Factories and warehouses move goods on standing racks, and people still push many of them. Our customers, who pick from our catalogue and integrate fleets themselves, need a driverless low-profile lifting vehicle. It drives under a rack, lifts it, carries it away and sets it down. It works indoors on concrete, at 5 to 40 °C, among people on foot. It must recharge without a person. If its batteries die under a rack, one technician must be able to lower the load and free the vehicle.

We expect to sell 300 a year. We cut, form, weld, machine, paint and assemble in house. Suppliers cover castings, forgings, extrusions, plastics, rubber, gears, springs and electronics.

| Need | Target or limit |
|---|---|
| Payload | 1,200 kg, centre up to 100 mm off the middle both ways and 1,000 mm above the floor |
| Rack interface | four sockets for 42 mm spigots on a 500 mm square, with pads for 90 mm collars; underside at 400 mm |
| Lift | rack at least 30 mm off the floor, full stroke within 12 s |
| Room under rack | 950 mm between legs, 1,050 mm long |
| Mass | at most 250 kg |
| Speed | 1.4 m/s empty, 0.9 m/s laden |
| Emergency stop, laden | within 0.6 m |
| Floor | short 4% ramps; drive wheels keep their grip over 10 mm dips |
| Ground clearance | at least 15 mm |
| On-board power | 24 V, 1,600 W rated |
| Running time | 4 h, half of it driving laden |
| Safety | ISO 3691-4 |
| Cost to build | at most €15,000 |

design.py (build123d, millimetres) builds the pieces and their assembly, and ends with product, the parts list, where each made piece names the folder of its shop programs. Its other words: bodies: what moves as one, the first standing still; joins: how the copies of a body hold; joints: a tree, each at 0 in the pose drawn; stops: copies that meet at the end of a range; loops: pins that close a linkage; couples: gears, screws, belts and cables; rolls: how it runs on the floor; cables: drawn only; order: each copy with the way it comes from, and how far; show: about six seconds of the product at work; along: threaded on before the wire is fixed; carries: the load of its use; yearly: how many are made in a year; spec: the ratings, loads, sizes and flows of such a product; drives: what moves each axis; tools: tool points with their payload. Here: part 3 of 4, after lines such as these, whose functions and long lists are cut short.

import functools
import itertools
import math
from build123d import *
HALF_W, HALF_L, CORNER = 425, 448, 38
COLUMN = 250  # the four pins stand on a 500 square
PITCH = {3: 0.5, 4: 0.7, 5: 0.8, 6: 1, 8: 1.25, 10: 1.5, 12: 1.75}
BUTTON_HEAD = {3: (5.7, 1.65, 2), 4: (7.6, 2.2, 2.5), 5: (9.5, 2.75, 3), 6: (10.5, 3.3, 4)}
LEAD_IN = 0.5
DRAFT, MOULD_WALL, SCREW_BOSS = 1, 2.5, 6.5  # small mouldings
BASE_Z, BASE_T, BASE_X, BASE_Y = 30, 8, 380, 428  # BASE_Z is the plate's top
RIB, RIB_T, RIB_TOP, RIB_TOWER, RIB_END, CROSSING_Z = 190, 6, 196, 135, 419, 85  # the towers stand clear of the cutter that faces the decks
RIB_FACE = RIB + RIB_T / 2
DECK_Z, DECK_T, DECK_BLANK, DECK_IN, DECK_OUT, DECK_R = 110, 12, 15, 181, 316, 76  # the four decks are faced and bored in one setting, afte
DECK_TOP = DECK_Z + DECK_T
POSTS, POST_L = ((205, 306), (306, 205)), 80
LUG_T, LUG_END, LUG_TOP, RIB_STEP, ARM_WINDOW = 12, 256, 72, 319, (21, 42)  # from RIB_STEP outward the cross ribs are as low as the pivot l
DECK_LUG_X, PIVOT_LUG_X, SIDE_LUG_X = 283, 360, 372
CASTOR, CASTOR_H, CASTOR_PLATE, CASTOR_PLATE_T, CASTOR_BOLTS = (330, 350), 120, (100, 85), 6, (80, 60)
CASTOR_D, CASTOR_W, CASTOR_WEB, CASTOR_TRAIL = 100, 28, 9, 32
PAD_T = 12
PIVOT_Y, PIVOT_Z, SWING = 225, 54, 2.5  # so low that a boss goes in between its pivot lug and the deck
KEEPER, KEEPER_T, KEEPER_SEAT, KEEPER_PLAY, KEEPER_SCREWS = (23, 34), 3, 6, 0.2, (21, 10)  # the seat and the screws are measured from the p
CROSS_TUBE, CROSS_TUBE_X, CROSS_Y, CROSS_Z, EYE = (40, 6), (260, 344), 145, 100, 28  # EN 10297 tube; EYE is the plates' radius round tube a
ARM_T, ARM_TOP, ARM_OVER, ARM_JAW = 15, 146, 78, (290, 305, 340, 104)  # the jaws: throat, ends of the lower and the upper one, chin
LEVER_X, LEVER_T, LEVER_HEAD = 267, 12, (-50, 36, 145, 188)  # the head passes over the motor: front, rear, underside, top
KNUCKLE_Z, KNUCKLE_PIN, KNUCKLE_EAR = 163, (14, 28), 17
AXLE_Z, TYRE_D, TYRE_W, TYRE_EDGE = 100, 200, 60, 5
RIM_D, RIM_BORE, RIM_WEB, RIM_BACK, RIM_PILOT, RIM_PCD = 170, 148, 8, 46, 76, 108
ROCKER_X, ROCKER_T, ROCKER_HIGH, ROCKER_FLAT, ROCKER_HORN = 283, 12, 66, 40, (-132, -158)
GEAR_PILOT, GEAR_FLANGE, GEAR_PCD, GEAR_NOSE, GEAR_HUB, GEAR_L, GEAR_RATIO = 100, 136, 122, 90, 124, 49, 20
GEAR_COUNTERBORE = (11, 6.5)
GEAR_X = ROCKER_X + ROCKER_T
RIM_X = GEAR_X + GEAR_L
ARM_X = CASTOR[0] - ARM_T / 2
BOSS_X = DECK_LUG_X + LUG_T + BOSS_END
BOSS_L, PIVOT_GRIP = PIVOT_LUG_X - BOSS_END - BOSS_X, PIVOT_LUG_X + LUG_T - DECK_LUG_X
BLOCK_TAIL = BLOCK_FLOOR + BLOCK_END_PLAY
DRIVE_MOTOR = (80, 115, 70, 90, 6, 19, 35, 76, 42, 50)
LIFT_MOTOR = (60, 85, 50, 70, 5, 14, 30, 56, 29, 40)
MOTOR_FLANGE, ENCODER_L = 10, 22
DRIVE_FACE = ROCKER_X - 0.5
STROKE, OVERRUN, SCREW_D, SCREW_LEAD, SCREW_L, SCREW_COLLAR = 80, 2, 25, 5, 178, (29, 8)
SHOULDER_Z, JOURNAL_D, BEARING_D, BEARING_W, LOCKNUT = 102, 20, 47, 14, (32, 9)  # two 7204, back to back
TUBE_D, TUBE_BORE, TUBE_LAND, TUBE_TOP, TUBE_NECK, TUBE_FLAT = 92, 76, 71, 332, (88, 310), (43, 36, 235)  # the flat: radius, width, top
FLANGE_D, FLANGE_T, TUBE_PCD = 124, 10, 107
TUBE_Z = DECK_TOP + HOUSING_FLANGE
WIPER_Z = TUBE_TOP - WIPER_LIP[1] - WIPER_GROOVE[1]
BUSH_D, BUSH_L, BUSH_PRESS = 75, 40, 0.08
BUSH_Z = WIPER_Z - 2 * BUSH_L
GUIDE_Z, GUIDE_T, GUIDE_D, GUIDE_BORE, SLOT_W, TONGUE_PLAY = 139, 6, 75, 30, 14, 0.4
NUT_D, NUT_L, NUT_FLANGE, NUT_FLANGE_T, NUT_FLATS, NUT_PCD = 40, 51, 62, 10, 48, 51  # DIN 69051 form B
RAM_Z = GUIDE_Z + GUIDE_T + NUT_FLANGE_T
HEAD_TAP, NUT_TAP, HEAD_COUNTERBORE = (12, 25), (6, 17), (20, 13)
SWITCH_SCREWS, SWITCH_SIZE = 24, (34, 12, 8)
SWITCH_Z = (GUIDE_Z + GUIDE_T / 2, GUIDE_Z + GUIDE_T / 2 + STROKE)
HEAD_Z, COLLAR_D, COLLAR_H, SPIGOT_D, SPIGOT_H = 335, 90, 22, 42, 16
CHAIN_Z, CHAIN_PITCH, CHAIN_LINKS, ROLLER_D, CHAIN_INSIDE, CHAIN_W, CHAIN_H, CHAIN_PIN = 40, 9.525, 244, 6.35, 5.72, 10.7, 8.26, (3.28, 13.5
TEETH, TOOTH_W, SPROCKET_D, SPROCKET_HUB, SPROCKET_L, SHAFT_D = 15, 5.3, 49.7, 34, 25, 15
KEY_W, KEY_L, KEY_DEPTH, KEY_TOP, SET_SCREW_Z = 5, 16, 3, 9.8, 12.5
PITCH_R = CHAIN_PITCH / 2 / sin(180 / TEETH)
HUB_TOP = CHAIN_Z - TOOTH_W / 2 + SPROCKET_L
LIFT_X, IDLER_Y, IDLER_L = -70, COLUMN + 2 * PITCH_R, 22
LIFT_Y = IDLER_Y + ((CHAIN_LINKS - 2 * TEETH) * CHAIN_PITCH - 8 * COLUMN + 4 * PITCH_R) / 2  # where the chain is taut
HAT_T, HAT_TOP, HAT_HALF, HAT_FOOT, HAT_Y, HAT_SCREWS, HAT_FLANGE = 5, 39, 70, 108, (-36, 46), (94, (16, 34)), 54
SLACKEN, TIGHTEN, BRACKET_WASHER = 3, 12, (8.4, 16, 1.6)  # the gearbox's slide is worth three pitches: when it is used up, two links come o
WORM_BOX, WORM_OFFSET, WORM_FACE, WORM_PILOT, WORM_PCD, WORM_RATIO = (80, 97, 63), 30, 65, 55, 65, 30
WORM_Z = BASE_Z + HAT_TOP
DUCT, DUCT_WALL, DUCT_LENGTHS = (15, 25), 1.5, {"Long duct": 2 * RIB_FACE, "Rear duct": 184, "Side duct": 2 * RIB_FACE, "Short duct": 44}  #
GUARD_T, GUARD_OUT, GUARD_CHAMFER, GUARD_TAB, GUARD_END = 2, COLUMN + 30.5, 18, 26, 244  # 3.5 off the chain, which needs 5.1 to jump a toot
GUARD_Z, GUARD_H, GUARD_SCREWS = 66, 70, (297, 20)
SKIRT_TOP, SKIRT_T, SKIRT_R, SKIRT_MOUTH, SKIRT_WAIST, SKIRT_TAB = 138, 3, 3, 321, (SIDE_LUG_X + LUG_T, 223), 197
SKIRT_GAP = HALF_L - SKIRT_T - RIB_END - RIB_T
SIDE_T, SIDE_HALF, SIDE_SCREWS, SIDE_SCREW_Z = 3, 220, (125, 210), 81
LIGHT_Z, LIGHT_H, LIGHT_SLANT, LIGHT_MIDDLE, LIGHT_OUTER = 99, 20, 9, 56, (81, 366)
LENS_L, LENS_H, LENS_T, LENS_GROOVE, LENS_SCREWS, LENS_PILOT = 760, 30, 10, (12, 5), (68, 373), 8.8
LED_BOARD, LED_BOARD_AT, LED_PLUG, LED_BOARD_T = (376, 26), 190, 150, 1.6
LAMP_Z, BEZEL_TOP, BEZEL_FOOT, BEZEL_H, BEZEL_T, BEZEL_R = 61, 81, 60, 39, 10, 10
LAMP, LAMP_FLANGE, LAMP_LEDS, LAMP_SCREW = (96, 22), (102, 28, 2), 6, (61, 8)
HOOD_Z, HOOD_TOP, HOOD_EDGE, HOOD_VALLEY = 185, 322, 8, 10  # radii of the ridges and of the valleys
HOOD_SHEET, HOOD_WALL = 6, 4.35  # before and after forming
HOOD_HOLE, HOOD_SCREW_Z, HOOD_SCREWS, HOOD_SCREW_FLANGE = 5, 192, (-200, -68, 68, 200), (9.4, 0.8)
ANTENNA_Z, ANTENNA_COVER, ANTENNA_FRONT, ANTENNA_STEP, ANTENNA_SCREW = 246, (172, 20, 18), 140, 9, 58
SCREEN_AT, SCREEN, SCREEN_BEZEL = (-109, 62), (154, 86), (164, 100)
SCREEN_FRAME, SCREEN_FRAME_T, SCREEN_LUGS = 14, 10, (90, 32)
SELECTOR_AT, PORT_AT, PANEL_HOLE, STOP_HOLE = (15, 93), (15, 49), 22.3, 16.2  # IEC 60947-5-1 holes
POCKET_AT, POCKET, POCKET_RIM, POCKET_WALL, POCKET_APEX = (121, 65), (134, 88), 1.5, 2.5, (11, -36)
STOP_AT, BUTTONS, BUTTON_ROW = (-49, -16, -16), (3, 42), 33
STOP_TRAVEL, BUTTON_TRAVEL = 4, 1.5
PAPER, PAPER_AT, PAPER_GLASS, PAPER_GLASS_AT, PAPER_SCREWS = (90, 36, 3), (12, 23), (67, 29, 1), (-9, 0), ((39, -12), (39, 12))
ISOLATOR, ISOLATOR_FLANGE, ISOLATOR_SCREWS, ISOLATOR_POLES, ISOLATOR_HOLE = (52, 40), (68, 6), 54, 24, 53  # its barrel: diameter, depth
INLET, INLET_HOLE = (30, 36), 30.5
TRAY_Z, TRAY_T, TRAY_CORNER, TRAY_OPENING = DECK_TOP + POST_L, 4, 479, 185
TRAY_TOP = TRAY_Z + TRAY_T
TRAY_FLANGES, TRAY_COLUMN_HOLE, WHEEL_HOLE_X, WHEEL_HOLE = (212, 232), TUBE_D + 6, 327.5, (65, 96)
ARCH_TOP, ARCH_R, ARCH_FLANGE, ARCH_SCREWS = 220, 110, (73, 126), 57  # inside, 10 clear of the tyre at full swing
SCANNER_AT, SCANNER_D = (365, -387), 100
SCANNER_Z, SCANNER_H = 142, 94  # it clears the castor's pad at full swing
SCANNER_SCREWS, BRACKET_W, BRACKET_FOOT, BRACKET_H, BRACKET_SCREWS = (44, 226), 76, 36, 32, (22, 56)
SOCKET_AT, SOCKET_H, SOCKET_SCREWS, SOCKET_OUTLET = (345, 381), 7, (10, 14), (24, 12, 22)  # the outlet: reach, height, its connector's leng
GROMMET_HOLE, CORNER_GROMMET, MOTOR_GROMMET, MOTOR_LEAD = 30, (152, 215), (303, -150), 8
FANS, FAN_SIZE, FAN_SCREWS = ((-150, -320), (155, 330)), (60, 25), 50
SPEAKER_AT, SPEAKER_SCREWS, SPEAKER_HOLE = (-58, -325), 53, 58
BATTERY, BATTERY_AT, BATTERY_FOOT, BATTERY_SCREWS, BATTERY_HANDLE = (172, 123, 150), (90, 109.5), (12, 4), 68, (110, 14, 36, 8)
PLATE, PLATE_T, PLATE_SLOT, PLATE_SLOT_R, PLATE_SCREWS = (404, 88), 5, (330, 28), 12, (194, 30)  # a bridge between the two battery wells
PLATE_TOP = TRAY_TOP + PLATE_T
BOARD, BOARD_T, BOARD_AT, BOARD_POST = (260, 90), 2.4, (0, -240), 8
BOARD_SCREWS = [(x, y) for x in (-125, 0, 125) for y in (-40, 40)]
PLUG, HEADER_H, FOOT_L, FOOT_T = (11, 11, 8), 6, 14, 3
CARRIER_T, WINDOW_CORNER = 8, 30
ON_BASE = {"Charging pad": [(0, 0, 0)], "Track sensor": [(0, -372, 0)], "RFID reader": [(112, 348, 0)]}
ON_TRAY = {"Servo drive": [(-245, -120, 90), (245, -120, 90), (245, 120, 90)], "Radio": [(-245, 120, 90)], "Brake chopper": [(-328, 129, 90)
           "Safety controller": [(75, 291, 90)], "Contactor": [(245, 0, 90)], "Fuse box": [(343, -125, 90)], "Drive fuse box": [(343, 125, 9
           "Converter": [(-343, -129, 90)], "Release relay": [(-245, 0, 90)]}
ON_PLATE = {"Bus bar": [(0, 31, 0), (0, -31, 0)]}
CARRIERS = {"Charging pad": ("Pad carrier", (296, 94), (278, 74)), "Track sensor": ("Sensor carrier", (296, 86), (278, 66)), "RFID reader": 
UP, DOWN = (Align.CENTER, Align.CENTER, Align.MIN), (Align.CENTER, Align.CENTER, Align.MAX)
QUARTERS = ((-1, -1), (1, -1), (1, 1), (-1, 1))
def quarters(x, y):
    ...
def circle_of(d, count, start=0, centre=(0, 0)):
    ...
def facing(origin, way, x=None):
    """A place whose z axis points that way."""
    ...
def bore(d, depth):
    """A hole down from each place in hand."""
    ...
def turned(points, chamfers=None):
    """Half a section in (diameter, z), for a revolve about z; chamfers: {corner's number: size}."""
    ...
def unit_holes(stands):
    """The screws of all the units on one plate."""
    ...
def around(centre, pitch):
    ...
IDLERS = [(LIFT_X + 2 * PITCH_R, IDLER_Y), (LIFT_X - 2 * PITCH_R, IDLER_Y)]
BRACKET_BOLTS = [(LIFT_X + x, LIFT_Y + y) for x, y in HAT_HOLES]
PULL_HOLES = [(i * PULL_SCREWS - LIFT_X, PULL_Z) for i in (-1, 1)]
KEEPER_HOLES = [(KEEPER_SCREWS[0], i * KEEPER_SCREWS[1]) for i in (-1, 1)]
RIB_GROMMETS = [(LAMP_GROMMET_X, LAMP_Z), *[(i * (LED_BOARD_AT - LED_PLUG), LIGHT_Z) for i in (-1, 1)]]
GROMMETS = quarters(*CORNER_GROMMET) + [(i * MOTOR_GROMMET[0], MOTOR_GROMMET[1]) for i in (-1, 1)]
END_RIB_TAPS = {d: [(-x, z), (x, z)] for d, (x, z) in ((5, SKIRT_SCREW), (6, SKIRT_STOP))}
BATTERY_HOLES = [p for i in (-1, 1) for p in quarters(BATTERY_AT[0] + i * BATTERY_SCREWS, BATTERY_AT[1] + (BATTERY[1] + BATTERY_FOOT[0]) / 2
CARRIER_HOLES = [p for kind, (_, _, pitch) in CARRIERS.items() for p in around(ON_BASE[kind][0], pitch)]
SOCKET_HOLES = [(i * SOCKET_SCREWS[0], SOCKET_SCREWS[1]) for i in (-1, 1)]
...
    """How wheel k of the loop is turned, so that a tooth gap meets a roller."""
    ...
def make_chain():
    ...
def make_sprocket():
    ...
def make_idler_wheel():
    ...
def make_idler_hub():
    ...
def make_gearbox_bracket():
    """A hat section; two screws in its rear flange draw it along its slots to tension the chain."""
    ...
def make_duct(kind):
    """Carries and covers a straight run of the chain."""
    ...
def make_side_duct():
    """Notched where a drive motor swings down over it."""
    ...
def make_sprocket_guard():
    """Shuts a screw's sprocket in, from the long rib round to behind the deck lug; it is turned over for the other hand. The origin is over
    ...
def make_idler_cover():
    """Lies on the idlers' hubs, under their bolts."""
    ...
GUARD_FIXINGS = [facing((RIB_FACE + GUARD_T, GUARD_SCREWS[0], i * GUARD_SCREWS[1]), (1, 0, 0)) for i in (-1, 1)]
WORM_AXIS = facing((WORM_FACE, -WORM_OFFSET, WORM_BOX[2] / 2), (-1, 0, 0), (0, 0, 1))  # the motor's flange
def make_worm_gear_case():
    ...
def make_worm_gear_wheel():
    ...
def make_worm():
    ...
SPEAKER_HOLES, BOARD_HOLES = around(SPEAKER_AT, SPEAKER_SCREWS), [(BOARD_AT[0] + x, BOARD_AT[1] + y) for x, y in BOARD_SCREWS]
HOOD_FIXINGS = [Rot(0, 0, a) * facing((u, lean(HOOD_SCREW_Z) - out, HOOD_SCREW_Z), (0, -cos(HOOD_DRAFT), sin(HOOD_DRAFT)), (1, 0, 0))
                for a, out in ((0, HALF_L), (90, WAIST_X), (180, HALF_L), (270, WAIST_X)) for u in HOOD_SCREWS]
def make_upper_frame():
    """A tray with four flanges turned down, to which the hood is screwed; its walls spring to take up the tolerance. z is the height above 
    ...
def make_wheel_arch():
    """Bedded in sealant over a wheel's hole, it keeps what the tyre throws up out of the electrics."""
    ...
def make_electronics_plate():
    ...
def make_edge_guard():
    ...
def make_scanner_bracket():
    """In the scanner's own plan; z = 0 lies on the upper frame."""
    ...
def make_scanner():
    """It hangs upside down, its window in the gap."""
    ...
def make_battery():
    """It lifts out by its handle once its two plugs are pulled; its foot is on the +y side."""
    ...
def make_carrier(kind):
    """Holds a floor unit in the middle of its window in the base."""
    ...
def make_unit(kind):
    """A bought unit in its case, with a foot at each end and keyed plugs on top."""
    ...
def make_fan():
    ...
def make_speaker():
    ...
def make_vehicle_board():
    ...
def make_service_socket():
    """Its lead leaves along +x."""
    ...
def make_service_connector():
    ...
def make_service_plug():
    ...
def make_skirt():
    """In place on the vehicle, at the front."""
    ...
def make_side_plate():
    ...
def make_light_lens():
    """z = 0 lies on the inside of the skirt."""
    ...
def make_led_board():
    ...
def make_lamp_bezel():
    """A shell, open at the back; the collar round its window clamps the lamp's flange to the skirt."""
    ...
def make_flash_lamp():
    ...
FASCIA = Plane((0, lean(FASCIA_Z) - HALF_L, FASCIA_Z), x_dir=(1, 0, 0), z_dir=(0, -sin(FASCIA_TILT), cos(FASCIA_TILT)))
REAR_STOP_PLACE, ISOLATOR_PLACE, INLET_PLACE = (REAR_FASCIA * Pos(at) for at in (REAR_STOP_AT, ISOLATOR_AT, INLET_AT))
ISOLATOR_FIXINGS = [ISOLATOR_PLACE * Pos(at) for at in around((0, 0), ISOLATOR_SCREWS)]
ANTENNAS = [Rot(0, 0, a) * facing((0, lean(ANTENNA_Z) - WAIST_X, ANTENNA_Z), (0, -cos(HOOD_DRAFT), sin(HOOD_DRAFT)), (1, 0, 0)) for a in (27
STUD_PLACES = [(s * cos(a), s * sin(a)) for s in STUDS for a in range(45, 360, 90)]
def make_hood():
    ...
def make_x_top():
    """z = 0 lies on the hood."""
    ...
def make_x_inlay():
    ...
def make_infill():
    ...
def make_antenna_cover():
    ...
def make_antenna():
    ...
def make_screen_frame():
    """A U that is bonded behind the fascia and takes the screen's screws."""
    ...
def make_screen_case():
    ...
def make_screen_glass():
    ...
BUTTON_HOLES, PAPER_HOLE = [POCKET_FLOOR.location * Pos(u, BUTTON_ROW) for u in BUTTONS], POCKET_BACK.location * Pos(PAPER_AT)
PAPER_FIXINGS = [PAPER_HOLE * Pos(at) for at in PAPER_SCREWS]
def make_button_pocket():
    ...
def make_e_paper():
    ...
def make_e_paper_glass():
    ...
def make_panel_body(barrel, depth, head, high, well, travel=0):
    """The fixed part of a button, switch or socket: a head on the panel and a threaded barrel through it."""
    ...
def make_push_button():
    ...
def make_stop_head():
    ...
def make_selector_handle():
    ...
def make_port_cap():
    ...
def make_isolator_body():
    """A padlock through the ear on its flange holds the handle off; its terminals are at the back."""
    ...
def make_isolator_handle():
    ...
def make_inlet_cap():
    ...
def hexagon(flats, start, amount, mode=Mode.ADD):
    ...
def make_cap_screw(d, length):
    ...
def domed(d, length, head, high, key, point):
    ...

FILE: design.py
@functools.cache
def make_button_screw(d, length):
    return domed(d, length, *BUTTON_HEAD[d], (0.5, 0.5))


def make_flanged_screw(d, length):
    """ISO 7380-2."""
    with BuildPart() as screw:
        add(make_button_screw(d, length))
        Cylinder(HOOD_SCREW_FLANGE[0] / 2, HOOD_SCREW_FLANGE[1], align=UP)
    return screw.part


def make_nut(d, flats, high):
    with BuildPart() as nut:
        hexagon(flats, 0, high)
        Hole(d / 2)
    return nut.part


@functools.cache
def make_tapping_screw(length):
    return domed(2.9, length, 5.5, 2.4, 1.8, (1.15, 2.3))


def make_set_screw(d, length):
    with BuildPart() as screw:
        revolve(turned([(0, -length), (d, -length), (d, 0), (0, 0)], {1: 0.6}))
        hexagon(d / 2, 0, -d / 2, Mode.SUBTRACT)
    return screw.part


def make_washer(hole, d, t):
    with BuildPart() as washer:
        Cylinder(d / 2, t, align=UP)
        Hole(hole / 2)
    return washer.part


def make_skirt_stop():
    with BuildPart() as stop:
        Cylinder(10, SKIRT_GAP, align=UP)
        fillet(stop.edges().group_by(Axis.Z)[-1], 2)
        Cylinder(3, RIB_T, align=DOWN)
    return stop.part


def make_standoff(d, flats, length, stud, depth):
    with BuildPart() as standoff:
        hexagon(flats, 0, length)
        Cylinder(d / 2, stud, align=DOWN)
        with Locations((0, 0, length)):
            bore(d, depth)
    return standoff.part


def make_clinch_nut():
    with BuildPart() as nut:
        revolve(turned([(6, -0.9), (8.7, -0.9), (8.7, 0), (11, 0), (11, 4), (6, 4)]))
    return nut.part


def make_weld_stud():
    with BuildPart() as stud:
        revolve(turned([(0, 0), (6.5, 0), (6.5, 1), (5, 1), (5, 12), (0, 12)], {4: LEAD_IN}))
    return stud.part


def make_lock_nut():
    """ISO 10511 M4."""
    with BuildPart() as nut:
        hexagon(7, 0, 3.2)
        Cylinder(3.3, 5, align=UP)
        Hole(2)
    return nut.part


def make_flange_nut():
    with BuildPart() as nut:
        hexagon(8, 0, 5)
        Cylinder(3.8, 7.1, align=UP)  # holds the nylon ring
        revolve(turned([(0, 0), (11.8, 0), (11.8, 1), (7.8, 1.8), (0, 1.8)]))
        Hole(2.5)
    return nut.part


def make_grommet(t, hole=GROMMET_HOLE - 6):
    d = GROMMET_HOLE
    with BuildPart() as grommet:
        revolve(turned([(hole, -2), (d + 3, -2), (d + 3, 0), (d, 0), (d, t), (d + 6, t), (d + 6, t + 2), (hole, t + 2)], {0: 0.8, 1: 0.8, 6: 0.8, 7: 0.8}))
    return grommet.part


# ---------------------------------------------------------------- where the copies stand
FLIP = Rot(180, 0, 0)
SIDES = (-1, 1)  # left, right
ENDS = [Location(), Rot(0, 0, 180)]  # front, rear
CORNERS = ("front left", "front right", "rear right", "rear left")
COLUMNS = [Location((x, y, 0), 0 if x < 0 else 180) for x, y in quarters(COLUMN, COLUMN)]
SPINDLES = [Location((*chain_run()[k][0], 0), wheel_turn(k)) for k in (0, 1, 2, 6, 4)]  # the four screws, then the gearbox's shaft
CASTORS = [Location((x, y, CASTOR_H), -90) for x, y in quarters(*CASTOR)]
AXLES = [facing((0, 0, AXLE_Z), (i, 0, 0), (0, 0, 1)) for i in SIDES]  # z outward, x up
ROCKERS = [facing((0, 0, AXLE_Z), (i, 0, 0), (0, 1, 0)) for i in SIDES]  # z outward, x to the rear
PIVOTS = [facing((0, j * PIVOT_Y, PIVOT_Z), (i, 0, 0), (0, j, 0)) for i, j in QUARTERS]  # z outward, x toward the castor
KNUCKLES = [facing((i * LEVER_X, 0, KNUCKLE_Z), (i, 0, 0), (0, 1, 0)) for i in SIDES]
TURNS = [Rot(0, 0, a) for a in (180, 270, 0, 90)]  # from the rear right corner to each of the four
GUARDS = [Pos(0, 0, GUARD_Z) * Rot(*turn) for turn in ((0, 0, 180), (180, 0, 0), (0, 0, 0), (0, 180, 0))]
FLANKS = [facing((0, 0, 0), (i, 0, 0), (0, i, 0)) for i in SIDES]  # z outward, y up
FRONTS = [at * Plane.XZ.location for at in ENDS]  # z outward, y up
GEARBOX = Pos(LIFT_X, LIFT_Y, WORM_Z)
PANEL = FASCIA.location
POCKET_PLACE, SCREEN_PLACE = PANEL * Pos(POCKET_AT), PANEL * Pos(SCREEN_AT)
STOP_PLACE = POCKET_PLACE * Pos(STOP_AT)
BUTTON_PLACES = [POCKET_PLACE * at for at in BUTTON_HOLES]
SWITCHES = [at * facing((TUBE_FLAT[0], 0, z), (1, 0, 0), (0, 1, 0)) for z in SWITCH_Z for at in COLUMNS]  # the four lower ones first
SERVICE = Pos(-SOCKET_AT[0], -SOCKET_AT[1], CASTOR_H + PAD_T)
BOARD_PLACE = Pos(*BOARD_AT, TRAY_TOP + BOARD_POST)
LED_BOARDS = [at * Pos(0, LIGHT_Z, HALF_L - SKIRT_T - LENS_T - LED_BOARD_T) * Rot(0, 0, a) * Pos(LED_BOARD_AT, 0) for at in FRONTS for a in (0, 180)]


def each(frames, z=0, spots=((0, 0),), turn=Location()):
    return [at * Pos(x, y, z) * turn for at in frames for x, y in spots]


def flat(z, spots, turn=Location()):
    return each([Location()], z, spots, turn)


def upright(x, t):
    """A plate that stands along the vehicle, so far out and so thick, at each corner."""
    return [facing((i * (x + t / 2) - j * t / 2, 0, 0), (j, 0, 0), (0, j, 0)) for i, j in QUARTERS]


def duct(turn, end):
    """In the rear run of the chain, turned to another run; it points inward from its left or right end."""
    return Rot(0, 0, turn) * facing((end * RIB_FACE, COLUMN + PITCH_R, BASE_Z + DUCT[1] / 2), (-end, 0, 0), (0, 1, 0))


PLACES = {
    "Base plate": [Pos(0, 0, BASE_Z - BASE_T)],
    "Long rib": [Plane.YZ.offset(i * RIB - RIB_T / 2).location for i in SIDES],
    "Cross rib": each(FRONTS, RIB - RIB_T / 2),
    "End rib": each(FRONTS, RIB_END),
    "Deck lug": upright(DECK_LUG_X, LUG_T),
    "Pivot lug": upright(PIVOT_LUG_X, LUG_T),
    "Side lug": upright(SIDE_LUG_X, LUG_T),
    "Deck plate": each(TURNS, DECK_Z),
    "Castor plate": CASTORS,
    "Castor fork": CASTORS,
    "Castor wheels": each(CASTORS, CASTOR_D / 2 - CASTOR_H, [(-CASTOR_TRAIL, 0)], Rot(90, 0, 0)),
    "Castor bolt": each(CASTORS, -CASTOR_PLATE_T, around((0, 0), CASTOR_BOLTS[::-1]), FLIP),

    "Bearing housing": each(COLUMNS, DECK_TOP),
    "Bearing outer ring": [at * Pos(0, 0, SEAT_Z + k * BEARING_W) for at in COLUMNS for k in (0, 1)],
    "Bearing inner ring": [at * Pos(0, 0, SEAT_Z + k * BEARING_W) for at in COLUMNS for k in (0, 1)],
    "Circlip": each(COLUMNS, SHOULDER_Z),
    "Ball screw": each(SPINDLES[:4], SHOULDER_Z),
    "Ball nut": each(COLUMNS, RAM_Z),
    "Locknut": each(SPINDLES[:4], SEAT_Z, turn=FLIP),
    "Key": each(SPINDLES, KEY_Z),
    "Sprocket": each(SPINDLES, CHAIN_Z),
    "Set screw": [at * facing((SHAFT_D / 2 - KEY_DEPTH + KEY_W + 6, 0, CHAIN_Z + SET_SCREW_Z), (1, 0, 0)) for at in SPINDLES],
    "Guide plate": each(COLUMNS, GUIDE_Z),
    "Ram": each(COLUMNS, RAM_Z),
    "Nut screw": each(COLUMNS, GUIDE_Z, NUT_SCREWS, FLIP),
    "Column tube": each(COLUMNS, TUBE_Z),
    "Ram bush": [at * Pos(0, 0, BUSH_Z + k * BUSH_L) for at in COLUMNS for k in (0, 1)],
    "Wiper": each(COLUMNS, WIPER_Z),
    "Tube screw": each(COLUMNS, TUBE_Z + FLANGE_T, TUBE_SCREWS),
    "Column bolt": each(COLUMNS, TUBE_Z + FLANGE_T, TUBE_BOLTS),
    "Pin head": each(COLUMNS, HEAD_Z),
    "Head screw": each(COLUMNS, HEAD_Z + COLLAR_H + SPIGOT_H - HEAD_COUNTERBORE[1]),
    "Lift switch": SWITCHES,
    "Switch screw": each(SWITCHES, SWITCH_SIZE[2], [(i * SWITCH_SCREWS / 2, 0) for i in SIDES]),

    "Chain": [Pos(0, 0, CHAIN_Z)],
    "Idler wheel": [Location((*chain_run()[k][0], CHAIN_Z), wheel_turn(k)) for k in (3, 5)],
    "Idler hub": flat(BASE_Z, IDLERS),
    "Idler cover": [Pos(LIFT_X, IDLER_Y, BASE_Z + IDLER_L)],
    "Idler washer": flat(BASE_Z + IDLER_L + GUARD_T, IDLERS),
    "Idler bolt": flat(BASE_Z + IDLER_L + GUARD_T + BRACKET_WASHER[2], IDLERS),

    "Long duct": [duct(180, -1)],
    "Rear duct": [duct(0, 1)],
    "Side duct": [duct(turn, -1) for turn in (90, 270)],
    "Short duct": [duct(0, -1)],
    "Sprocket guard": GUARDS,
    "Guard screw": [guard * at for guard in GUARDS for at in GUARD_FIXINGS],
    "Gearbox bracket": [Pos(LIFT_X, LIFT_Y, BASE_Z)],
    "Bracket washer": flat(BASE_Z + HAT_T, BRACKET_BOLTS),
    "Bracket bolt": flat(BASE_Z + HAT_T + BRACKET_WASHER[2], BRACKET_BOLTS),
    "Pull screw": each(FRONTS[1:], RIB_END + RIB_T, PULL_HOLES),
    "Worm gear case": [GEARBOX],
    "Worm gear wheel": each(SPINDLES[4:], WORM_Z),
    "Worm": [GEARBOX * WORM_AXIS],
    "Worm gear screw": each([GEARBOX], -HAT_T, circle_of(WORM_PCD, 4, 45), FLIP),
    **{f"Lift motor {part}": [GEARBOX * WORM_AXIS] for part in ("stator", "rotor", "brake", "encoder")},
    "Lift motor screw": each([GEARBOX * WORM_AXIS], -MOTOR_FLANGE, circle_of(LIFT_MOTOR[3], 4, 45), FLIP),

    "Left rocker plate": each(ROCKERS[:1], ROCKER_X),
    "Right rocker plate": each(ROCKERS[1:], ROCKER_X),
    "Lever plate": [Plane.YZ.offset(i * (LEVER_X + LEVER_T / 2) - LEVER_T / 2).location for i in SIDES],
    "Slide block": each(KNUCKLES, -BLOCK_TAIL),
    "Knuckle pin": each(KNUCKLES, GEAR_X - LEVER_X, turn=FLIP),
    "Cross tube": [facing((i * CROSS_TUBE_X[0], j * CROSS_Y, CROSS_Z), (i, 0, 0)) for i, j in QUARTERS],
    "Rocker boss": each(PIVOTS, BOSS_X),
    "Castor arm": upright(ARM_X, ARM_T),
    "Castor pad": [Location((x, y, CASTOR_H), 0 if y > 0 else 180) for x, y in quarters(*CASTOR)],
    "Pivot bush": [at * Pos(0, 0, BOSS_X + z) * turn for at in PIVOTS for z, turn in ((0, FLIP), (BOSS_L, Location()))],
    "Pivot pin": each(PIVOTS, DECK_LUG_X),
    "Pin keeper": each(PIVOTS, PIVOT_LUG_X + LUG_T),
    "Keeper screw": each(PIVOTS, PIVOT_LUG_X + LUG_T + KEEPER_T, KEEPER_HOLES),
    **{f"Hub gear {part}": each(AXLES, GEAR_X) for part in ("case", "output", "sun")},
    "Hub gear screw": each(AXLES, ROCKER_X + GEAR_COUNTERBORE[1], GEAR_SCREWS, FLIP),
    **{f"Drive motor {part}": each(AXLES, DRIVE_FACE) for part in ("stator", "rotor", "brake", "encoder")},
    "Drive motor screw": each(AXLES, DRIVE_FACE - MOTOR_FLANGE, circle_of(DRIVE_MOTOR[3], 4, 45), FLIP),
    "Rim": each(AXLES, RIM_X),
    "Tyre": each(AXLES, RIM_X - RIM_BACK + TYRE_W / 2),
    "Rim screw": each(AXLES, RIM_X + RIM_WEB, RIM_SCREWS),

    "Battery": [Location((x, y, BASE_Z), 0 if y > 0 else 180) for x, y in quarters(*BATTERY_AT)],
    "Battery screw": flat(BASE_Z + BATTERY_FOOT[1], BATTERY_HOLES),
    **{kind: [Location((x, y, z), a) for x, y, a in spots]
       for stands, z in ((ON_BASE, BASE_Z + CARRIER_T), (ON_TRAY, TRAY_TOP), (ON_PLATE, PLATE_TOP)) for kind, spots in stands.items()},
    **{name: [Pos(*ON_BASE[kind][0][:2], BASE_Z)] for kind, (name, _, _) in CARRIERS.items()},
    "Carrier screw": flat(BASE_Z + CARRIER_T, CARRIER_HOLES),
    "Floor unit screw": flat(BASE_Z + CARRIER_T + FOOT_T, unit_holes(ON_BASE)),
    "Unit screw": flat(TRAY_TOP + FOOT_T, unit_holes(ON_TRAY)) + flat(PLATE_TOP + FOOT_T, unit_holes(ON_PLATE)),
    "Service socket": [SERVICE],
    "Service plug": each([SERVICE], SOCKET_H),
    "Service connector": [SERVICE * facing((SOCKET_OUTLET[0], 0, SOCKET_OUTLET[1]), (1, 0, 0))],
    "Socket screw": each([SERVICE], FOOT_T, SOCKET_HOLES),
    "Post": flat(DECK_TOP, [p for at in POSTS for p in quarters(*at)]),
    "Upper frame": [Location()],
    "Post screw": flat(TRAY_TOP, [p for at in POSTS for p in quarters(*at)]),
    "Grommet": flat(TRAY_Z, GROMMETS[:4]),
    "Lead grommet": flat(TRAY_Z, GROMMETS[4:]),
    "Wheel arch": flat(TRAY_TOP, [(i * WHEEL_HOLE_X, 0) for i in SIDES]),
    "Arch screw": flat(TRAY_TOP + MOULD_WALL, quarters(WHEEL_HOLE_X, ARCH_SCREWS)),
    "Scanner bracket": each(SCANNERS, TRAY_TOP),
    "Scanner": each(SCANNERS, SCANNER_Z),
    "Scanner screw": [at * facing((-SCANNER_D / 2 - TRAY_T, i * SCANNER_SCREWS[0] / 2, SCANNER_SCREWS[1]), (-1, 0, 0)) for at in SCANNERS for i in SIDES],
    "Scanner bracket screw": each(SCANNERS, TRAY_TOP + TRAY_T, BRACKET_HOLES),
    "Fan": flat(TRAY_TOP, FANS),
    "Fan screw": flat(TRAY_TOP + FAN_SIZE[1], [p for at in FANS for p in around(at, FAN_SCREWS)]),
    "Speaker": flat(TRAY_TOP, [SPEAKER_AT]),
    "Speaker screw": flat(TRAY_TOP + 2, SPEAKER_HOLES),
    "Electronics plate": [Pos(0, 0, TRAY_TOP)],
    "Edge guard": [Pos(0, 0, TRAY_TOP)],
    "Plate screw": flat(PLATE_TOP, quarters(*PLATE_SCREWS)),
    "Board post": flat(TRAY_TOP, BOARD_HOLES),
    "Vehicle board": [BOARD_PLACE],
    "Board screw": each([BOARD_PLACE], BOARD_T, BOARD_SCREWS),

    "Skirt": ENDS,
    "Skirt post": each(FRONTS, RIB_END + RIB_T, END_RIB_TAPS[5]),
    "Skirt stop": each(FRONTS, RIB_END + RIB_T, END_RIB_TAPS[6]),
    "Rib grommet": each(FRONTS, RIB_END, RIB_GROMMETS),
    "Skirt screw": each(FRONTS, HALF_L, END_RIB_TAPS[5]),
    "Clinch nut": [at * facing((i * (SKIRT_WAIST[0] - SKIRT_T), -SIDE_SCREWS[1], SIDE_SCREW_Z), (-i, 0, 0)) for at in ENDS for i in SIDES],
    "Light lens": each(FRONTS, HALF_L - SKIRT_T, [(0, LIGHT_Z)]),
    "LED board": LED_BOARDS,
    "LED board screw": each(LED_BOARDS, 0, [(x - LED_BOARD_AT, 0) for x in LENS_SCREWS], FLIP),
    "Flash lamp": each(FRONTS, HALF_L, [(0, LAMP_Z)]),
    "Lamp bezel": each(FRONTS, HALF_L, [(0, LAMP_Z)]),
    "Bezel screw": each(FRONTS, HALF_L - SKIRT_T, [(i * LAMP_SCREW[0], LAMP_Z + LAMP_SCREW[1]) for i in SIDES], FLIP),
    "Side plate": each(FLANKS, SKIRT_WAIST[0]),
    "Side screw": each(FLANKS, SKIRT_WAIST[0] + SIDE_T, [(i * y, SIDE_SCREW_Z) for i in SIDES for y in SIDE_SCREWS]),

    "Hood": [Location()],
    "Hood screw": HOOD_FIXINGS,
    "X top": [Pos(0, 0, HOOD_TOP)],
    "X inlay": [Pos(0, 0, HOOD_TOP)],
    "Infill": [Location((0, 0, HOOD_TOP), a) for a in range(0, 360, 90)],
    "Weld stud": flat(HOOD_TOP, STUD_PLACES, FLIP),
    "Stud nut": flat(HOOD_TOP - HOOD_WALL, STUD_PLACES, FLIP),
    "Antenna cover": ANTENNAS,
    "Antenna": each(ANTENNAS, ANTENNA_COVER[2] - MOULD_WALL),
    "Antenna screw": each(ANTENNAS, -HOOD_WALL, [(i * ANTENNA_SCREW, 0) for i in SIDES], FLIP),
    "Screen frame": each([SCREEN_PLACE], -HOOD_WALL - SCREEN_FRAME_T),
    "Touchscreen case": [SCREEN_PLACE],
    "Touchscreen glass": each([SCREEN_PLACE], -4),
    "Screen screw": each([SCREEN_PLACE], -HOOD_WALL - SCREEN_FRAME_T - 2, quarters(*SCREEN_LUGS), FLIP),
    "Selector body": each([PANEL], 0, [SELECTOR_AT]),
    "Selector handle": each([PANEL], 2, [SELECTOR_AT]),
    "Port body": each([PANEL], 0, [PORT_AT]),
    "Port cap": each([PANEL], 2, [PORT_AT]),
    "Panel nut": each([PANEL], -HOOD_WALL, [SELECTOR_AT, PORT_AT], FLIP) + each(BUTTON_PLACES, -POCKET_WALL, turn=FLIP),
    "Button pocket": [POCKET_PLACE],
    "E-paper": [POCKET_PLACE * PAPER_HOLE],
    "E-paper glass": each([POCKET_PLACE * PAPER_HOLE], PAPER[2], [PAPER_GLASS_AT]),
    "E-paper screw": each([POCKET_PLACE * at for at in PAPER_FIXINGS], PAPER[2]),
    "E-paper nut": each([POCKET_PLACE * at for at in PAPER_FIXINGS], -POCKET_WALL, turn=FLIP),
    "Emergency stop body": [STOP_PLACE, REAR_STOP_PLACE],
    "Emergency stop head": [STOP_PLACE, REAR_STOP_PLACE],
    "Emergency stop nut": each([STOP_PLACE], -POCKET_WALL, turn=FLIP) + each([REAR_STOP_PLACE], -HOOD_WALL, turn=FLIP),
    "Isolator body": [ISOLATOR_PLACE],
    "Isolator handle": each([ISOLATOR_PLACE], ISOLATOR_FLANGE[1]),
    "Isolator screw": each(ISOLATOR_FIXINGS, ISOLATOR_FLANGE[1]),
    "Isolator nut": each(ISOLATOR_FIXINGS, -HOOD_WALL, turn=FLIP),
    "Inlet body": [INLET_PLACE],
    "Inlet cap": each([INLET_PLACE], 2),
    "Inlet nut": each([INLET_PLACE], -HOOD_WALL, turn=FLIP),
    "Start button body": BUTTON_PLACES[:1],
    "Start button": each(BUTTON_PLACES[:1], -2.5),
    "Stop button body": BUTTON_PLACES[1:],
    "Stop button": each(BUTTON_PLACES[1:], -2.5),
}


def placed(name, piece):
    return [at * piece for at in PLACES[name]]


if __name__ == "__main__":
    assembly = Compound(children=[
        *placed("Base plate", make_base_plate()),  # Base plate
        *placed("Long rib", make_long_rib()),  # Long rib
        *placed("Cross rib", make_cross_rib()),  # Cross rib
        *placed("End rib", make_end_rib()),  # End rib
        *placed("Deck lug", make_deck_lug()),  # Deck lug
        *placed("Pivot lug", make_pivot_lug()),  # Pivot lug
        *placed("Side lug", make_side_lug()),  # Side lug
        *placed("Deck plate", make_deck_plate()),  # Deck plate
        *placed("Castor plate", make_castor_plate()),  # Castor plate
        *placed("Castor fork", make_castor_fork()),  # Castor fork
        *placed("Castor wheels", make_castor_wheels()),  # Castor wheels
        *placed("Castor bolt", make_cap_screw(8, 16)),  # Castor bolt
        *placed("Bearing housing", make_bearing_housing()),  # Bearing housing
        *placed("Bearing outer ring", make_bearing_outer()),  # Bearing outer ring
        *placed("Bearing inner ring", make_bearing_inner()),  # Bearing inner ring
        *placed("Circlip", make_circlip()),  # Circlip
        *placed("Ball screw", make_ball_screw()),  # Ball screw
        *placed("Ball nut", make_ball_nut()),  # Ball nut
        *placed("Locknut", make_ring_nut(JOURNAL_D, *LOCKNUT)),  # Locknut
        *placed("Key", make_key()),  # Key
        *placed("Sprocket", make_sprocket()),  # Sprocket
        *placed("Set screw", make_set_screw(5, 6)),  # Set screw
        *placed("Guide plate", make_guide_plate()),  # Guide plate
        *placed("Ram", make_ram()),  # Ram
        *placed("Nut screw", make_cap_screw(6, 30)),  # Nut screw
        *placed("Column tube", make_column_tube()),  # Column tube
        *placed("Ram bush", make_ram_bush()),  # Ram bush
        *placed("Wiper", make_wiper()),  # Wiper
        *placed("Tube screw", make_cap_screw(5, 16)),  # Tube screw
        *placed("Column bolt", make_cap_screw(8, 30)),  # Column bolt
        *placed("Pin head", make_pin_head()),  # Pin head
        *placed("Head screw", make_cap_screw(12, 40)),  # Head screw
        *placed("Lift switch", make_lift_switch()),  # Lift switch
        *placed("Switch screw", make_cap_screw(3, 14)),  # Switch screw
        *placed("Chain", make_chain()),  # Chain
        *placed("Idler wheel", make_idler_wheel()),  # Idler wheel
        *placed("Idler hub", make_idler_hub()),  # Idler hub
        *placed("Idler cover", make_idler_cover()),  # Idler cover
        *placed("Idler washer", make_washer(*BRACKET_WASHER)),  # Idler washer
        *placed("Idler bolt", make_cap_screw(8, 35)),  # Idler bolt
        *placed("Long duct", make_duct("Long duct")),  # Long duct
        *placed("Rear duct", make_duct("Rear duct")),  # Rear duct
        *placed("Side duct", make_side_duct()),  # Side duct
        *placed("Short duct", make_duct("Short duct")),  # Short duct
        *placed("Sprocket guard", make_sprocket_guard()),  # Sprocket guard
        *placed("Guard screw", make_cap_screw(5, 8)),  # Guard screw
        *placed("Gearbox bracket", make_gearbox_bracket()),  # Gearbox bracket
        *placed("Bracket washer", make_washer(*BRACKET_WASHER)),  # Bracket washer
        *placed("Bracket bolt", make_cap_screw(8, 16)),  # Bracket bolt
        *placed("Pull screw", make_cap_screw(6, 30)),  # Pull screw
        *placed("Worm gear case", make_worm_gear_case()),  # Worm gear case
        *placed("Worm gear wheel", make_worm_gear_wheel()),  # Worm gear wheel
        *placed("Worm", make_worm()),  # Worm
        *placed("Worm gear screw", make_cap_screw(6, 16)),  # Worm gear screw
        *placed("Lift motor stator", make_motor_stator(LIFT_MOTOR)),  # Lift motor stator
        *placed("Lift motor rotor", make_motor_rotor(LIFT_MOTOR)),  # Lift motor rotor
        *placed("Lift motor brake", make_motor_brake(LIFT_MOTOR)),  # Lift motor brake
        *placed("Lift motor encoder", make_motor_encoder(LIFT_MOTOR)),  # Lift motor encoder
        *placed("Lift motor screw", make_cap_screw(5, 20)),  # Lift motor screw
        *placed("Left rocker plate", make_left_rocker_plate()),  # Left rocker plate
        *placed("Right rocker plate", make_rocker_plate()),  # Right rocker plate
        *placed("Lever plate", make_lever_plate()),  # Lever plate
        *placed("Slide block", make_slide_block()),  # Slide block
        *placed("Knuckle pin", make_knuckle_pin()),  # Knuckle pin
        *placed("Cross tube", make_cross_tube()),  # Cross tube
        *placed("Rocker boss", make_rocker_boss()),  # Rocker boss
        *placed("Castor arm", make_castor_arm()),  # Castor arm
        *placed("Castor pad", make_castor_pad()),  # Castor pad
        *placed("Pivot bush", make_pivot_bush()),  # Pivot bush
        *placed("Pivot pin", make_pivot_pin()),  # Pivot pin
        *placed("Pin keeper", make_pin_keeper()),  # Pin keeper
        *placed("Keeper screw", make_button_screw(5, 12)),  # Keeper screw
        *placed("Hub gear case", make_hub_gear_case()),  # Hub gear case
        *placed("Hub gear output", make_hub_gear_output()),  # Hub gear output
        *placed("Hub gear sun", make_hub_gear_sun()),  # Hub gear sun
        *placed("Hub gear screw", make_cap_screw(6, 16)),  # Hub gear screw
        *placed("Drive motor stator", make_motor_stator(DRIVE_MOTOR)),  # Drive motor stator
        *placed("Drive motor rotor", make_motor_rotor(DRIVE_MOTOR)),  # Drive motor rotor
        *placed("Drive motor brake", make_motor_brake(DRIVE_MOTOR)),  # Drive motor brake
        *placed("Drive motor encoder", make_motor_encoder(DRIVE_MOTOR)),  # Drive motor encoder
        *placed("Drive motor screw", make_cap_screw(6, 20)),  # Drive motor screw
        *placed("Rim", make_rim()),  # Rim
        *placed("Tyre", make_tyre()),  # Tyre
        *placed("Rim screw", make_cap_screw(6, 20)),  # Rim screw
        *placed("Battery", make_battery()),  # Battery
        *placed("Battery screw", make_cap_screw(5, 12)),  # Battery screw
        *placed("Pad carrier", make_carrier("Charging pad")),  # Pad carrier
        *placed("Sensor carrier", make_carrier("Track sensor")),  # Sensor carrier
        *placed("Reader carrier", make_carrier("RFID reader")),  # Reader carrier
        *placed("Carrier screw", make_cap_screw(5, 16)),  # Carrier screw
        *placed("Charging pad", make_unit("Charging pad")),  # Charging pad
        *placed("Track sensor", make_unit("Track sensor")),  # Track sensor
        *placed("RFID reader", make_unit("RFID reader")),  # RFID reader
        *placed("Floor unit screw", make_cap_screw(5, 10)),  # Floor unit screw
        *placed("Service socket", make_service_socket()),  # Service socket
        *placed("Service plug", make_service_plug()),  # Service plug
        *placed("Service connector", make_service_connector()),  # Service connector
        *placed("Socket screw", make_cap_screw(4, 10)),  # Socket screw
        *placed("Post", make_standoff(8, 13, POST_L, DECK_T, 18)),  # Post
        *placed("Upper frame", make_upper_frame()),  # Upper frame
        *placed("Post screw", make_cap_screw(8, 16)),  # Post screw
        *placed("Grommet", make_grommet(TRAY_T)),  # Grommet
        *placed("Lead grommet", make_grommet(TRAY_T, MOTOR_LEAD)),  # Lead grommet
        *placed("Wheel arch", make_wheel_arch()),  # Wheel arch
        *placed("Arch screw", make_button_screw(4, 8)),  # Arch screw
        *placed("Scanner bracket", make_scanner_bracket()),  # Scanner bracket
        *placed("Scanner", make_scanner()),  # Scanner
        *placed("Scanner screw", make_cap_screw(5, 10)),  # Scanner screw
        *placed("Scanner bracket screw", make_cap_screw(4, 8)),  # Scanner bracket screw
        *placed("Fan", make_fan()),  # Fan
        *placed("Fan screw", make_cap_screw(4, 30)),  # Fan screw
        *placed("Speaker", make_speaker()),  # Speaker
        *placed("Speaker screw", make_cap_screw(3, 6)),  # Speaker screw
        *placed("Servo drive", make_unit("Servo drive")),  # Servo drive
        *placed("Radio", make_unit("Radio")),  # Radio
        *placed("Computer", make_unit("Computer")),  # Computer
        *placed("Electronics plate", make_electronics_plate()),  # Electronics plate
        *placed("Edge guard", make_edge_guard()),  # Edge guard
        *placed("Plate screw", make_cap_screw(4, 10)),  # Plate screw
        *placed("Bus bar", make_unit("Bus bar")),  # Bus bar
        *placed("Fuse box", make_unit("Fuse box")),  # Fuse box
        *placed("Drive fuse box", make_unit("Drive fuse box")),  # Drive fuse box
        *placed("Contactor", make_unit("Contactor")),  # Contactor
        *placed("Precharge relay", make_unit("Precharge relay")),  # Precharge relay
        *placed("Brake chopper", make_unit("Brake chopper")),  # Brake chopper
        *placed("Converter", make_unit("Converter")),  # Converter
        *placed("Release relay", make_unit("Release relay")),  # Release relay
        *placed("Safety controller", make_unit("Safety controller")),  # Safety controller
        *placed("Unit screw", make_cap_screw(4, 8)),  # Unit screw
        *placed("Board post", make_standoff(3, 5.5, BOARD_POST, 6, 6)),  # Board post
        *placed("Vehicle board", make_vehicle_board()),  # Vehicle board
        *placed("Board screw", make_cap_screw(3, 6)),  # Board screw
        *placed("Skirt", make_skirt()),  # Skirt
        *placed("Skirt post", make_standoff(5, 8, SKIRT_GAP, RIB_T, 10)),  # Skirt post
        *placed("Skirt stop", make_skirt_stop()),  # Skirt stop
        *placed("Rib grommet", make_grommet(RIB_T)),  # Rib grommet
        *placed("Skirt screw", make_button_screw(5, 10)),  # Skirt screw
        *placed("Clinch nut", make_clinch_nut()),  # Clinch nut
        *placed("Light lens", make_light_lens()),  # Light lens
        *placed("LED board", make_led_board()),  # LED board
        *placed("LED board screw", make_tapping_screw(9.5)),  # LED board screw
        *placed("Flash lamp", make_flash_lamp()),  # Flash lamp
        *placed("Lamp bezel", make_lamp_bezel()),  # Lamp bezel
        *placed("Bezel screw", make_tapping_screw(9.5)),  # Bezel screw
        *placed("Side plate", make_side_plate()),  # Side plate
        *placed("Side screw", make_button_screw(6, 14)),  # Side screw
        *placed("Hood", make_hood()),  # Hood
        *placed("Hood screw", make_flanged_screw(4, 10)),  # Hood screw
        *placed("X top", make_x_top()),  # X top
        *placed("X inlay", make_x_inlay()),  # X inlay
        *placed("Infill", make_infill()),  # Infill
        *placed("Weld stud", make_weld_stud()),  # Weld stud
        *placed("Stud nut", make_flange_nut()),  # Stud nut
        *placed("Antenna cover", make_antenna_cover()),  # Antenna cover
        *placed("Antenna", make_antenna()),  # Antenna
        *placed("Antenna screw", make_tapping_screw(13)),  # Antenna screw
        *placed("Screen frame", make_screen_frame()),  # Screen frame
        *placed("Touchscreen case", make_screen_case()),  # Touchscreen case
        *placed("Touchscreen glass", make_screen_glass()),  # Touchscreen glass
        *placed("Screen screw", make_tapping_screw(9.5)),  # Screen screw
        *placed("Selector body", make_panel_body(22, 32, 36, 7, 22.1)),  # Selector body
        *placed("Selector handle", make_selector_handle()),  # Selector handle
        *placed("Port body", make_panel_body(22, 28, 36, 7, 26)),  # Port body
        *placed("Port cap", make_port_cap()),  # Port cap
        *placed("Panel nut", make_ring_nut(22, 28, 3.5)),  # Panel nut
        *placed("Button pocket", make_button_pocket()),  # Button pocket
        *placed("E-paper", make_e_paper()),  # E-paper
        *placed("E-paper glass", make_e_paper_glass()),  # E-paper glass
        *placed("E-paper screw", make_button_screw(3, 10)),  # E-paper screw
        *placed("E-paper nut", make_nut(3, 5.5, 2.4)),  # E-paper nut
        *placed("Emergency stop body", make_panel_body(16, 28, 20, 7, 12.1, STOP_TRAVEL)),  # Emergency stop body
        *placed("Emergency stop head", make_stop_head()),  # Emergency stop head
        *placed("Emergency stop nut", make_ring_nut(16, 20, 3)),  # Emergency stop nut
        *placed("Isolator body", make_isolator_body()),  # Isolator body
        *placed("Isolator handle", make_isolator_handle()),  # Isolator handle
        *placed("Isolator screw", make_button_screw(4, 16)),  # Isolator screw
        *placed("Isolator nut", make_lock_nut()),  # Isolator nut
        *placed("Inlet body", make_panel_body(*INLET, 42, 7, 34)),  # Inlet body
        *placed("Inlet cap", make_inlet_cap()),  # Inlet cap
        *placed("Inlet nut", make_ring_nut(INLET[0], 38, 4)),  # Inlet nut
        *placed("Start button body", make_panel_body(22, 18, 26, 2.5, 20.1, BUTTON_TRAVEL)),  # Start button body
        *placed("Start button", make_push_button()),  # Start button
        *placed("Stop button body", make_panel_body(22, 18, 26, 2.5, 20.1, BUTTON_TRAVEL)),  # Stop button body
        *placed("Stop button", make_push_button()),  # Stop button
    ])


# ---------------------------------------------------------------- parts list
def made(name, material, finish, **more):
    return {name: {"folder": name.lower().replace(" ", "_"), "material": material, "finish": finish, **more}}


def bought(sold_as, parts):
    """The pieces of one bought unit: {piece: (material, finish, grams, threads)}."""
    return {name: {"bought": sold_as, "material": material, "finish": finish, "grams": grams, **({"threads": threads[0]} if threads else {})}
            for name, (material, finish, grams, *threads) in parts.items()}


def threads(d, spots, start, end, male=False, pitch=None):
    """Threads along z."""
    return [{"male": male, "d": d, "pitch": pitch or PITCH[d], "from": [x, y, start], "to": [x, y, end]} for x, y in spots]


def thread_at(place, d, depth):
    """A tapped hole down from that place."""
    return {"male": False, "d": d, "pitch": PITCH[d], "from": list(place.position), "to": list((place * Pos(0, 0, -depth)).position)}


AXIS = [(0, 0)]
FRAME_COAT, GREEN, GREY = "#1b1b1d paint", "#005449 paint", "#4b4b52 paint"


def standoff(d, length, stud, depth):
    return threads(d, AXIS, 0, -stud, True) + threads(d, AXIS, length, length - depth)


def barrel(d, depth, pitch):
    return threads(d, AXIS, 0, -depth, True, pitch)

def servo(name, sold_as, grams):
    return bought(sold_as, {f"{name} stator": ("aluminium", "black paint", grams[0]), f"{name} rotor": ("steel", "steel", grams[1]),
                            f"{name} brake": ("steel", "zinc steel", grams[2]), f"{name} encoder": ("PA6", "black plastic", grams[3])})


PIECES = {
    **made("Base plate", "structural steel S355", FRAME_COAT),
    **made("Long rib", "structural steel S355", FRAME_COAT),
    **made("Cross rib", "structural steel S355", FRAME_COAT),
    **made("End rib", "structural steel S355", FRAME_COAT),
    **made("Deck plate", "structural steel S355", FRAME_COAT),
    **made("Deck lug", "structural steel S355", FRAME_COAT),
    **made("Pivot lug", "structural steel S355", FRAME_COAT),
    **made("Side lug", "structural steel S355", FRAME_COAT),
    **made("Bearing housing", "steel C45", "blackened steel"),
    **made("Guide plate", "mild steel S235", "zinc steel"),
    **made("Ram", "steel C45", "chrome"),
    **made("Column tube", "aluminium 6061-T6", "black anodised"),
    **made("Pin head", "stainless steel 303", "stainless steel"),
    **made("Gearbox bracket", "mild steel S235", FRAME_COAT),
    **made("Idler cover", "steel DC01", FRAME_COAT),
    **made("Sprocket guard", "steel DC01", FRAME_COAT),
    **made("Long duct", "PA6", "black plastic"),
    **made("Rear duct", "PA6", "black plastic"),
    **made("Side duct", "PA6", "black plastic"),
    **made("Short duct", "PA6", "black plastic"),
    **made("Left rocker plate", "structural steel S355", "zinc steel"),
    **made("Right rocker plate", "structural steel S355", "zinc steel"),
    **made("Lever plate", "structural steel S355", "zinc steel"),
    **made("Slide block", "phosphor bronze", "bronze"),
    **made("Cross tube", "structural steel S355", "zinc steel"),
    **made("Rocker boss", "structural steel S355", "zinc steel"),
    **made("Castor arm", "structural steel S355", "zinc steel"),
    **made("Castor pad", "structural steel S355", "zinc steel"),
    **made("Pivot pin", "steel C45", "nickel"),
    **made("Pin keeper", "mild steel S235", "zinc steel"),
    **made("Rim", "aluminium 6061-T6", "aluminium"),
    **made("Tyre", "rubber", "#77756d rubber"),
    **made("Pad carrier", "acetal (POM)", "black plastic"),
    **made("Sensor carrier", "acetal (POM)", "black plastic"),
    **made("Reader carrier", "acetal (POM)", "black plastic"),
    **made("Upper frame", "mild steel S235", FRAME_COAT),
    **made("Wheel arch", "ABS", "black plastic"),
    **made("Scanner bracket", "mild steel S235", FRAME_COAT),
    **made("Electronics plate", "aluminium 5052-H32", "aluminium"),
    **made("Vehicle board", "FR4", "green"),
    **made("Skirt", "mild steel S235", GREEN),
    **made("Side plate", "steel DC01", "#505056 paint"),
    **made("Light lens", "PC", "white plastic"),
    **made("LED board", "FR4", "white"),
    **made("Lamp bezel", "ABS", "#26262a plastic"),
    **made("Hood", "ABS", GREY),
    **made("X top", "aluminium 5052-H32", GREEN),
    **made("X inlay", "acrylic", "#66666e plastic"),
    **made("Infill", "aluminium 5052-H32", "aluminium"),
    **made("Antenna cover", "ABS", "#45454c plastic"),
    **made("Screen frame", "ABS", "black plastic"),
    **made("Button pocket", "ABS", "#26262a plastic"),

    **bought("twin-wheel swivel castor, 120 high, top plate 100 x 85, holes 80 x 60, 2 x 100 x 28 polyurethane, 600 kg at 6 km/h", {
        "Castor plate": ("steel", "zinc steel", 650), "Castor fork": ("steel", "zinc steel", 500),
        "Castor wheels": ("polyurethane on steel", "#3a3a3a plastic", 1500)}),
    **bought("angular contact ball bearing 7204, sealed, 20 x 47 x 14", {"Bearing outer ring": ("bearing steel", "steel", 75), "Bearing inner ring": ("bearing steel", "steel", 35)}),
    **bought("bore circlip DIN 472 47 x 1.75, groove 49.5 x 1.85", {"Circlip": ("spring steel", "blackened steel", 7.5)}),
    **bought("ball screw and nut 25 x 5, thread 170 long, with bearing collar 29, 16.9 kN", {
        "Ball screw": ("bearing steel", "bright steel", 790, threads(SCREW_D, AXIS, SCREW_COLLAR[1], SCREW_L, True, SCREW_LEAD) + threads(JOURNAL_D, AXIS, HUB_TOP - SHOULDER_Z, 1 - 2 * BEARING_W, True, 1)),
        "Ball nut": ("bearing steel", "grey steel", 368, threads(SCREW_D, AXIS, -NUT_FLANGE_T, NUT_L - NUT_FLANGE_T, False, SCREW_LEAD))}),
    **bought("bearing locknut KMK 4 with integral locking insert, M20 x 1, 32 x 9", {"Locknut": ("steel", "steel", 30, threads(JOURNAL_D, AXIS, 0, LOCKNUT[1], False, 1))}),
    **bought("feather key 5 x 5 x 16, DIN 6885 form A", {"Key": ("steel C45", "steel", 3)}),
    **bought("sprocket 06B-1, 15 teeth, bore 15, keyway 5", {
        "Sprocket": ("steel C45", "steel", 168, [thread_at(facing((SPROCKET_HUB / 2, 0, SET_SCREW_Z), (1, 0, 0)), 5, SPROCKET_HUB / 2 - KEY_TOP)])}),
    **bought("wrapped composite bush 70 x 75 x 40", {"Ram bush": ("mild steel strip with sintered bronze and PTFE lining", "tin-plated steel", 170)}),
    **bought("snap-in rod wiper seal AS 70 x 78 x 4/7, NBR", {"Wiper": ("rubber NBR", "black rubber", 14)}),
    **bought("inductive proximity switch 34 x 12 x 8, 24 V PNP", {"Lift switch": ("PBT", "black plastic", 20)}),
    **bought(f"roller chain 06B-1, simplex, {CHAIN_LINKS} pitches, with connecting link", {"Chain": ("steel", "grey steel", 950)}),
    **bought("idler sprocket 06B-1, 15 teeth, with ball bearings, bore 8", {"Idler wheel": ("steel C45", "steel", 70), "Idler hub": ("bearing steel", "steel", 35)}),
    **bought("worm gearbox size 30, 30:1, 20 N m, double-ended worm", {
        "Worm gear case": ("aluminium", "grey paint", 850, threads(6, circle_of(WORM_PCD, 4, 45), 0, 13)
                           + [thread_at(at, 5, 12) for at in each([WORM_AXIS], 0, circle_of(LIFT_MOTOR[3], 4, 45), FLIP)]),
        "Worm gear wheel": ("bronze on steel", "steel", 380), "Worm": ("hardened steel", "steel", 220)}),
    **servo("Lift motor", "brushless servo motor 60 mm, 24 V 250 W, 0.8 N m, 3000 rpm, with 1 N m spring brake and encoder", (850, 330, 330, 60)),
    **servo("Drive motor", "brushless servo motor 80 mm, 24 V 600 W, 1.9 N m, 3000 rpm, with 4 N m spring brake and two-output safety encoder", (1900, 900, 950, 110)),
    **bought("planetary hub gearbox 20:1 with wheel bearings for 5 kN and lip seal, 120 N m", {
        "Hub gear case": ("steel", "black paint", 2100, threads(6, GEAR_SCREWS, 0, 12) + threads(6, circle_of(DRIVE_MOTOR[3], 4, 45), DRIVE_FACE - GEAR_X, DRIVE_FACE - GEAR_X + 14)),
        "Hub gear output": ("steel", "bright steel", 2000, threads(6, RIM_SCREWS, GEAR_L, GEAR_L - 16)), "Hub gear sun": ("hardened steel", "steel", 220)}),
    **bought("flanged composite bush 20 x 23 x 21.5, flange 30", {"Pivot bush": ("mild steel strip with sintered bronze and PTFE lining", "tin-plated steel", 20)}),
    **bought("hardened dowel pin 14 m6 x 28, steel, DIN 6325", {"Knuckle pin": ("hardened steel", "steel", 34)}),
    **bought("lithium iron phosphate battery module 25.6 V 21 Ah, 60 A, with protection board, thermistor, CAN, enable input, touch-proof plug, handle and steel foot", {"Battery": ("ABS", "black plastic", 5000)}),
    **bought("inductive charging receiver 28.4 V 30 A, CAN", {"Charging pad": ("PA6", "black plastic", 1100)}),
    **bought("magnetic track sensor 24 V, CAN", {"Track sensor": ("PA6", "black plastic", 200)}),
    **bought("RFID reader 24 V, CAN", {"RFID reader": ("PBT", "black plastic", 180)}),
    **bought("service socket for brake release, 24 V, with blanking plug and M12 connector", {
        "Service socket": ("PA6", "black plastic", 15), "Service plug": ("PA6", "#0a8fe0 plastic", 8), "Service connector": ("brass", "nickel", 12)}),
    **bought("steel hexagon spacer M8 x 80 with stud", {"Post": ("steel", "blackened steel", 88, standoff(8, POST_L, DECK_T, 18))}),
    **bought("steel hexagon spacer M5 x 20 with stud", {"Skirt post": ("steel", "zinc steel", 8, standoff(5, SKIRT_GAP, RIB_T, 10))}),
    **bought("rubber stop buffer 20 x 20 with one M6 stud", {"Skirt stop": ("rubber", "black rubber", 14, threads(6, AXIS, 0, -RIB_T, True))}),
    **bought("brass hexagon spacer M3 x 8 with stud", {"Board post": ("brass", "brass", 2, standoff(3, BOARD_POST, 6, 6))}),
    **bought("rubber grommet for a 30 mm hole, 30 x 24, 4 mm panel", {"Grommet": ("rubber", "black rubber", 4)}),
    **bought("sealing rubber grommet for a 30 mm hole, 30 x 8, 4 mm panel", {"Lead grommet": ("rubber", "black rubber", 7)}),
    **bought("rubber grommet for a 30 mm hole, 30 x 24, 6 mm panel", {"Rib grommet": ("rubber", "black rubber", 4)}),
    **bought("rubber edge grommet strip for 5 mm panel, 695 long", {"Edge guard": ("rubber", "black rubber", 18)}),
    **bought("safety laser scanner 275 degrees, 24 V 4 W", {
        "Scanner": ("PC", "black plastic", 670, [thread_at(facing((-SCANNER_D / 2, i * SCANNER_SCREWS[0] / 2, SCANNER_SCREWS[1] - SCANNER_Z), (-1, 0, 0)), 5, 10) for i in SIDES])}),
    **bought("axial fan 60 x 60 x 25, 24 V 2 W, 38 m3/h", {"Fan": ("PBT", "black plastic", 64)}),
    **bought("voice loudspeaker 66 mm, 8 ohm, 5 W", {"Speaker": ("steel", "blackened steel", 138)}),
    **bought("servo drive 24 V, 30 A, 90 A peak, CAN, safe torque off, two-channel safe brake control 1 A, separate logic supply", {"Servo drive": ("aluminium", "black anodised", 450)}),
    **bought("WLAN client 24 V 6 W", {"Radio": ("aluminium", "grey paint", 220)}),
    **bought("fanless navigation computer 24 V 30 W, with inertial sensor and audio amplifier", {"Computer": ("aluminium", "black anodised", 1300)}),
    **bought("insulated bus bar, 14 terminals, 200 A", {"Bus bar": ("brass in PA6", "grey plastic", 380)}),
    **bought("fuse box with 100 A, two 40 A and 10 A fuses and current shunt on CAN", {"Fuse box": ("PA6", "black plastic", 190)}),
    **bought("fuse box with three 40 A fuses and one of 20 A", {"Drive fuse box": ("PA6", "black plastic", 160)}),
    **bought("safety contactor 200 A, two contacts in series, 24 V coil", {"Contactor": ("PA6", "black plastic", 450)}),
    **bought("precharge relay 24 V with 10 ohm 25 W resistor", {"Precharge relay": ("PA6", "black plastic", 90)}),
    **bought("brake chopper 31 V with 0.5 ohm resistor, 100 W, 2 kJ a stop", {"Brake chopper": ("aluminium", "black anodised", 480)}),
    **bought("buck-boost DC/DC converter 18 to 36 V in, regulated 24 V 10 A out", {"Converter": ("aluminium", "black anodised", 260)}),
    **bought("relay module 24 V with two forcibly guided changeover relays, monitoring contacts and 3 A fuse", {"Release relay": ("PA6", "grey plastic", 140)}),
    **bought("two-channel safety controller 24 V 5 W, with two-axis speed monitor", {"Safety controller": ("PC", "yellow plastic", 520)}),
    **bought("LED flash lamp, 6 LEDs, 24 V 6 W", {"Flash lamp": ("PC", "chrome", 45)}),
    **bought("WLAN strip antenna 2.4 and 5 GHz", {"Antenna": ("PC", "black plastic", 8)}),
    **bought("touchscreen 7 inch, 24 V 8 W", {"Touchscreen case": ("ABS", "black plastic", 330), "Touchscreen glass": ("glass", "#d9d6cf plastic", 85)}),
    **bought("e-paper display module 2.9 inch, 5 V", {"E-paper": ("PC", "black plastic", 11), "E-paper glass": ("glass", "#e4e4ea plastic", 5)}),
    **bought("panel selector switch 22 mm, 2 positions, maintained, 24 V 10 A", {"Selector body": ("PA6", "black plastic", 30, barrel(22, 16, 1.5)), "Selector handle": ("zinc", "chrome", 15)}),
    **bought("Ethernet panel socket 22 mm, with cap", {"Port body": ("PA6", "black plastic", 22, barrel(22, 16, 1.5)), "Port cap": ("PA6", "#77777d plastic", 4)}),
    **bought("emergency stop button 16 mm, 32 mm head, twist release, 3 NC", {
        "Emergency stop body": ("PA6", "yellow plastic", 10, barrel(16, 10, 1)), "Emergency stop head": ("PA6", "#e8402c plastic", 8)}),
    **bought("battery isolator switch 48 V 250 A, flange 68, padlockable, with auxiliary contact", {
        "Isolator body": ("PA6", "black plastic", 170), "Isolator handle": ("PA6", "#e8402c plastic", 25)}),
    **bought("two-pole charging socket 30 mm, 48 V 50 A, keyed and touch-proof, with cap", {
        "Inlet body": ("PA6", "black plastic", 55, barrel(INLET[0], 16, 1.5)), "Inlet cap": ("PA6", "black plastic", 8)}),
    **bought("slotted round panel nut M30x1.5, 38 wide, 4 thick, brass", {"Inlet nut": ("brass", "nickel", 14, threads(INLET[0], AXIS, 0, 4, False, 1.5))}),
    **bought("panel push button 22 mm, short body, green, 24 V, 2 NO", {"Start button body": ("PA6", "#b8b8bc plastic", 12, barrel(22, 14, 1.5)), "Start button": ("PC", "#2fc08a plastic", 2)}),
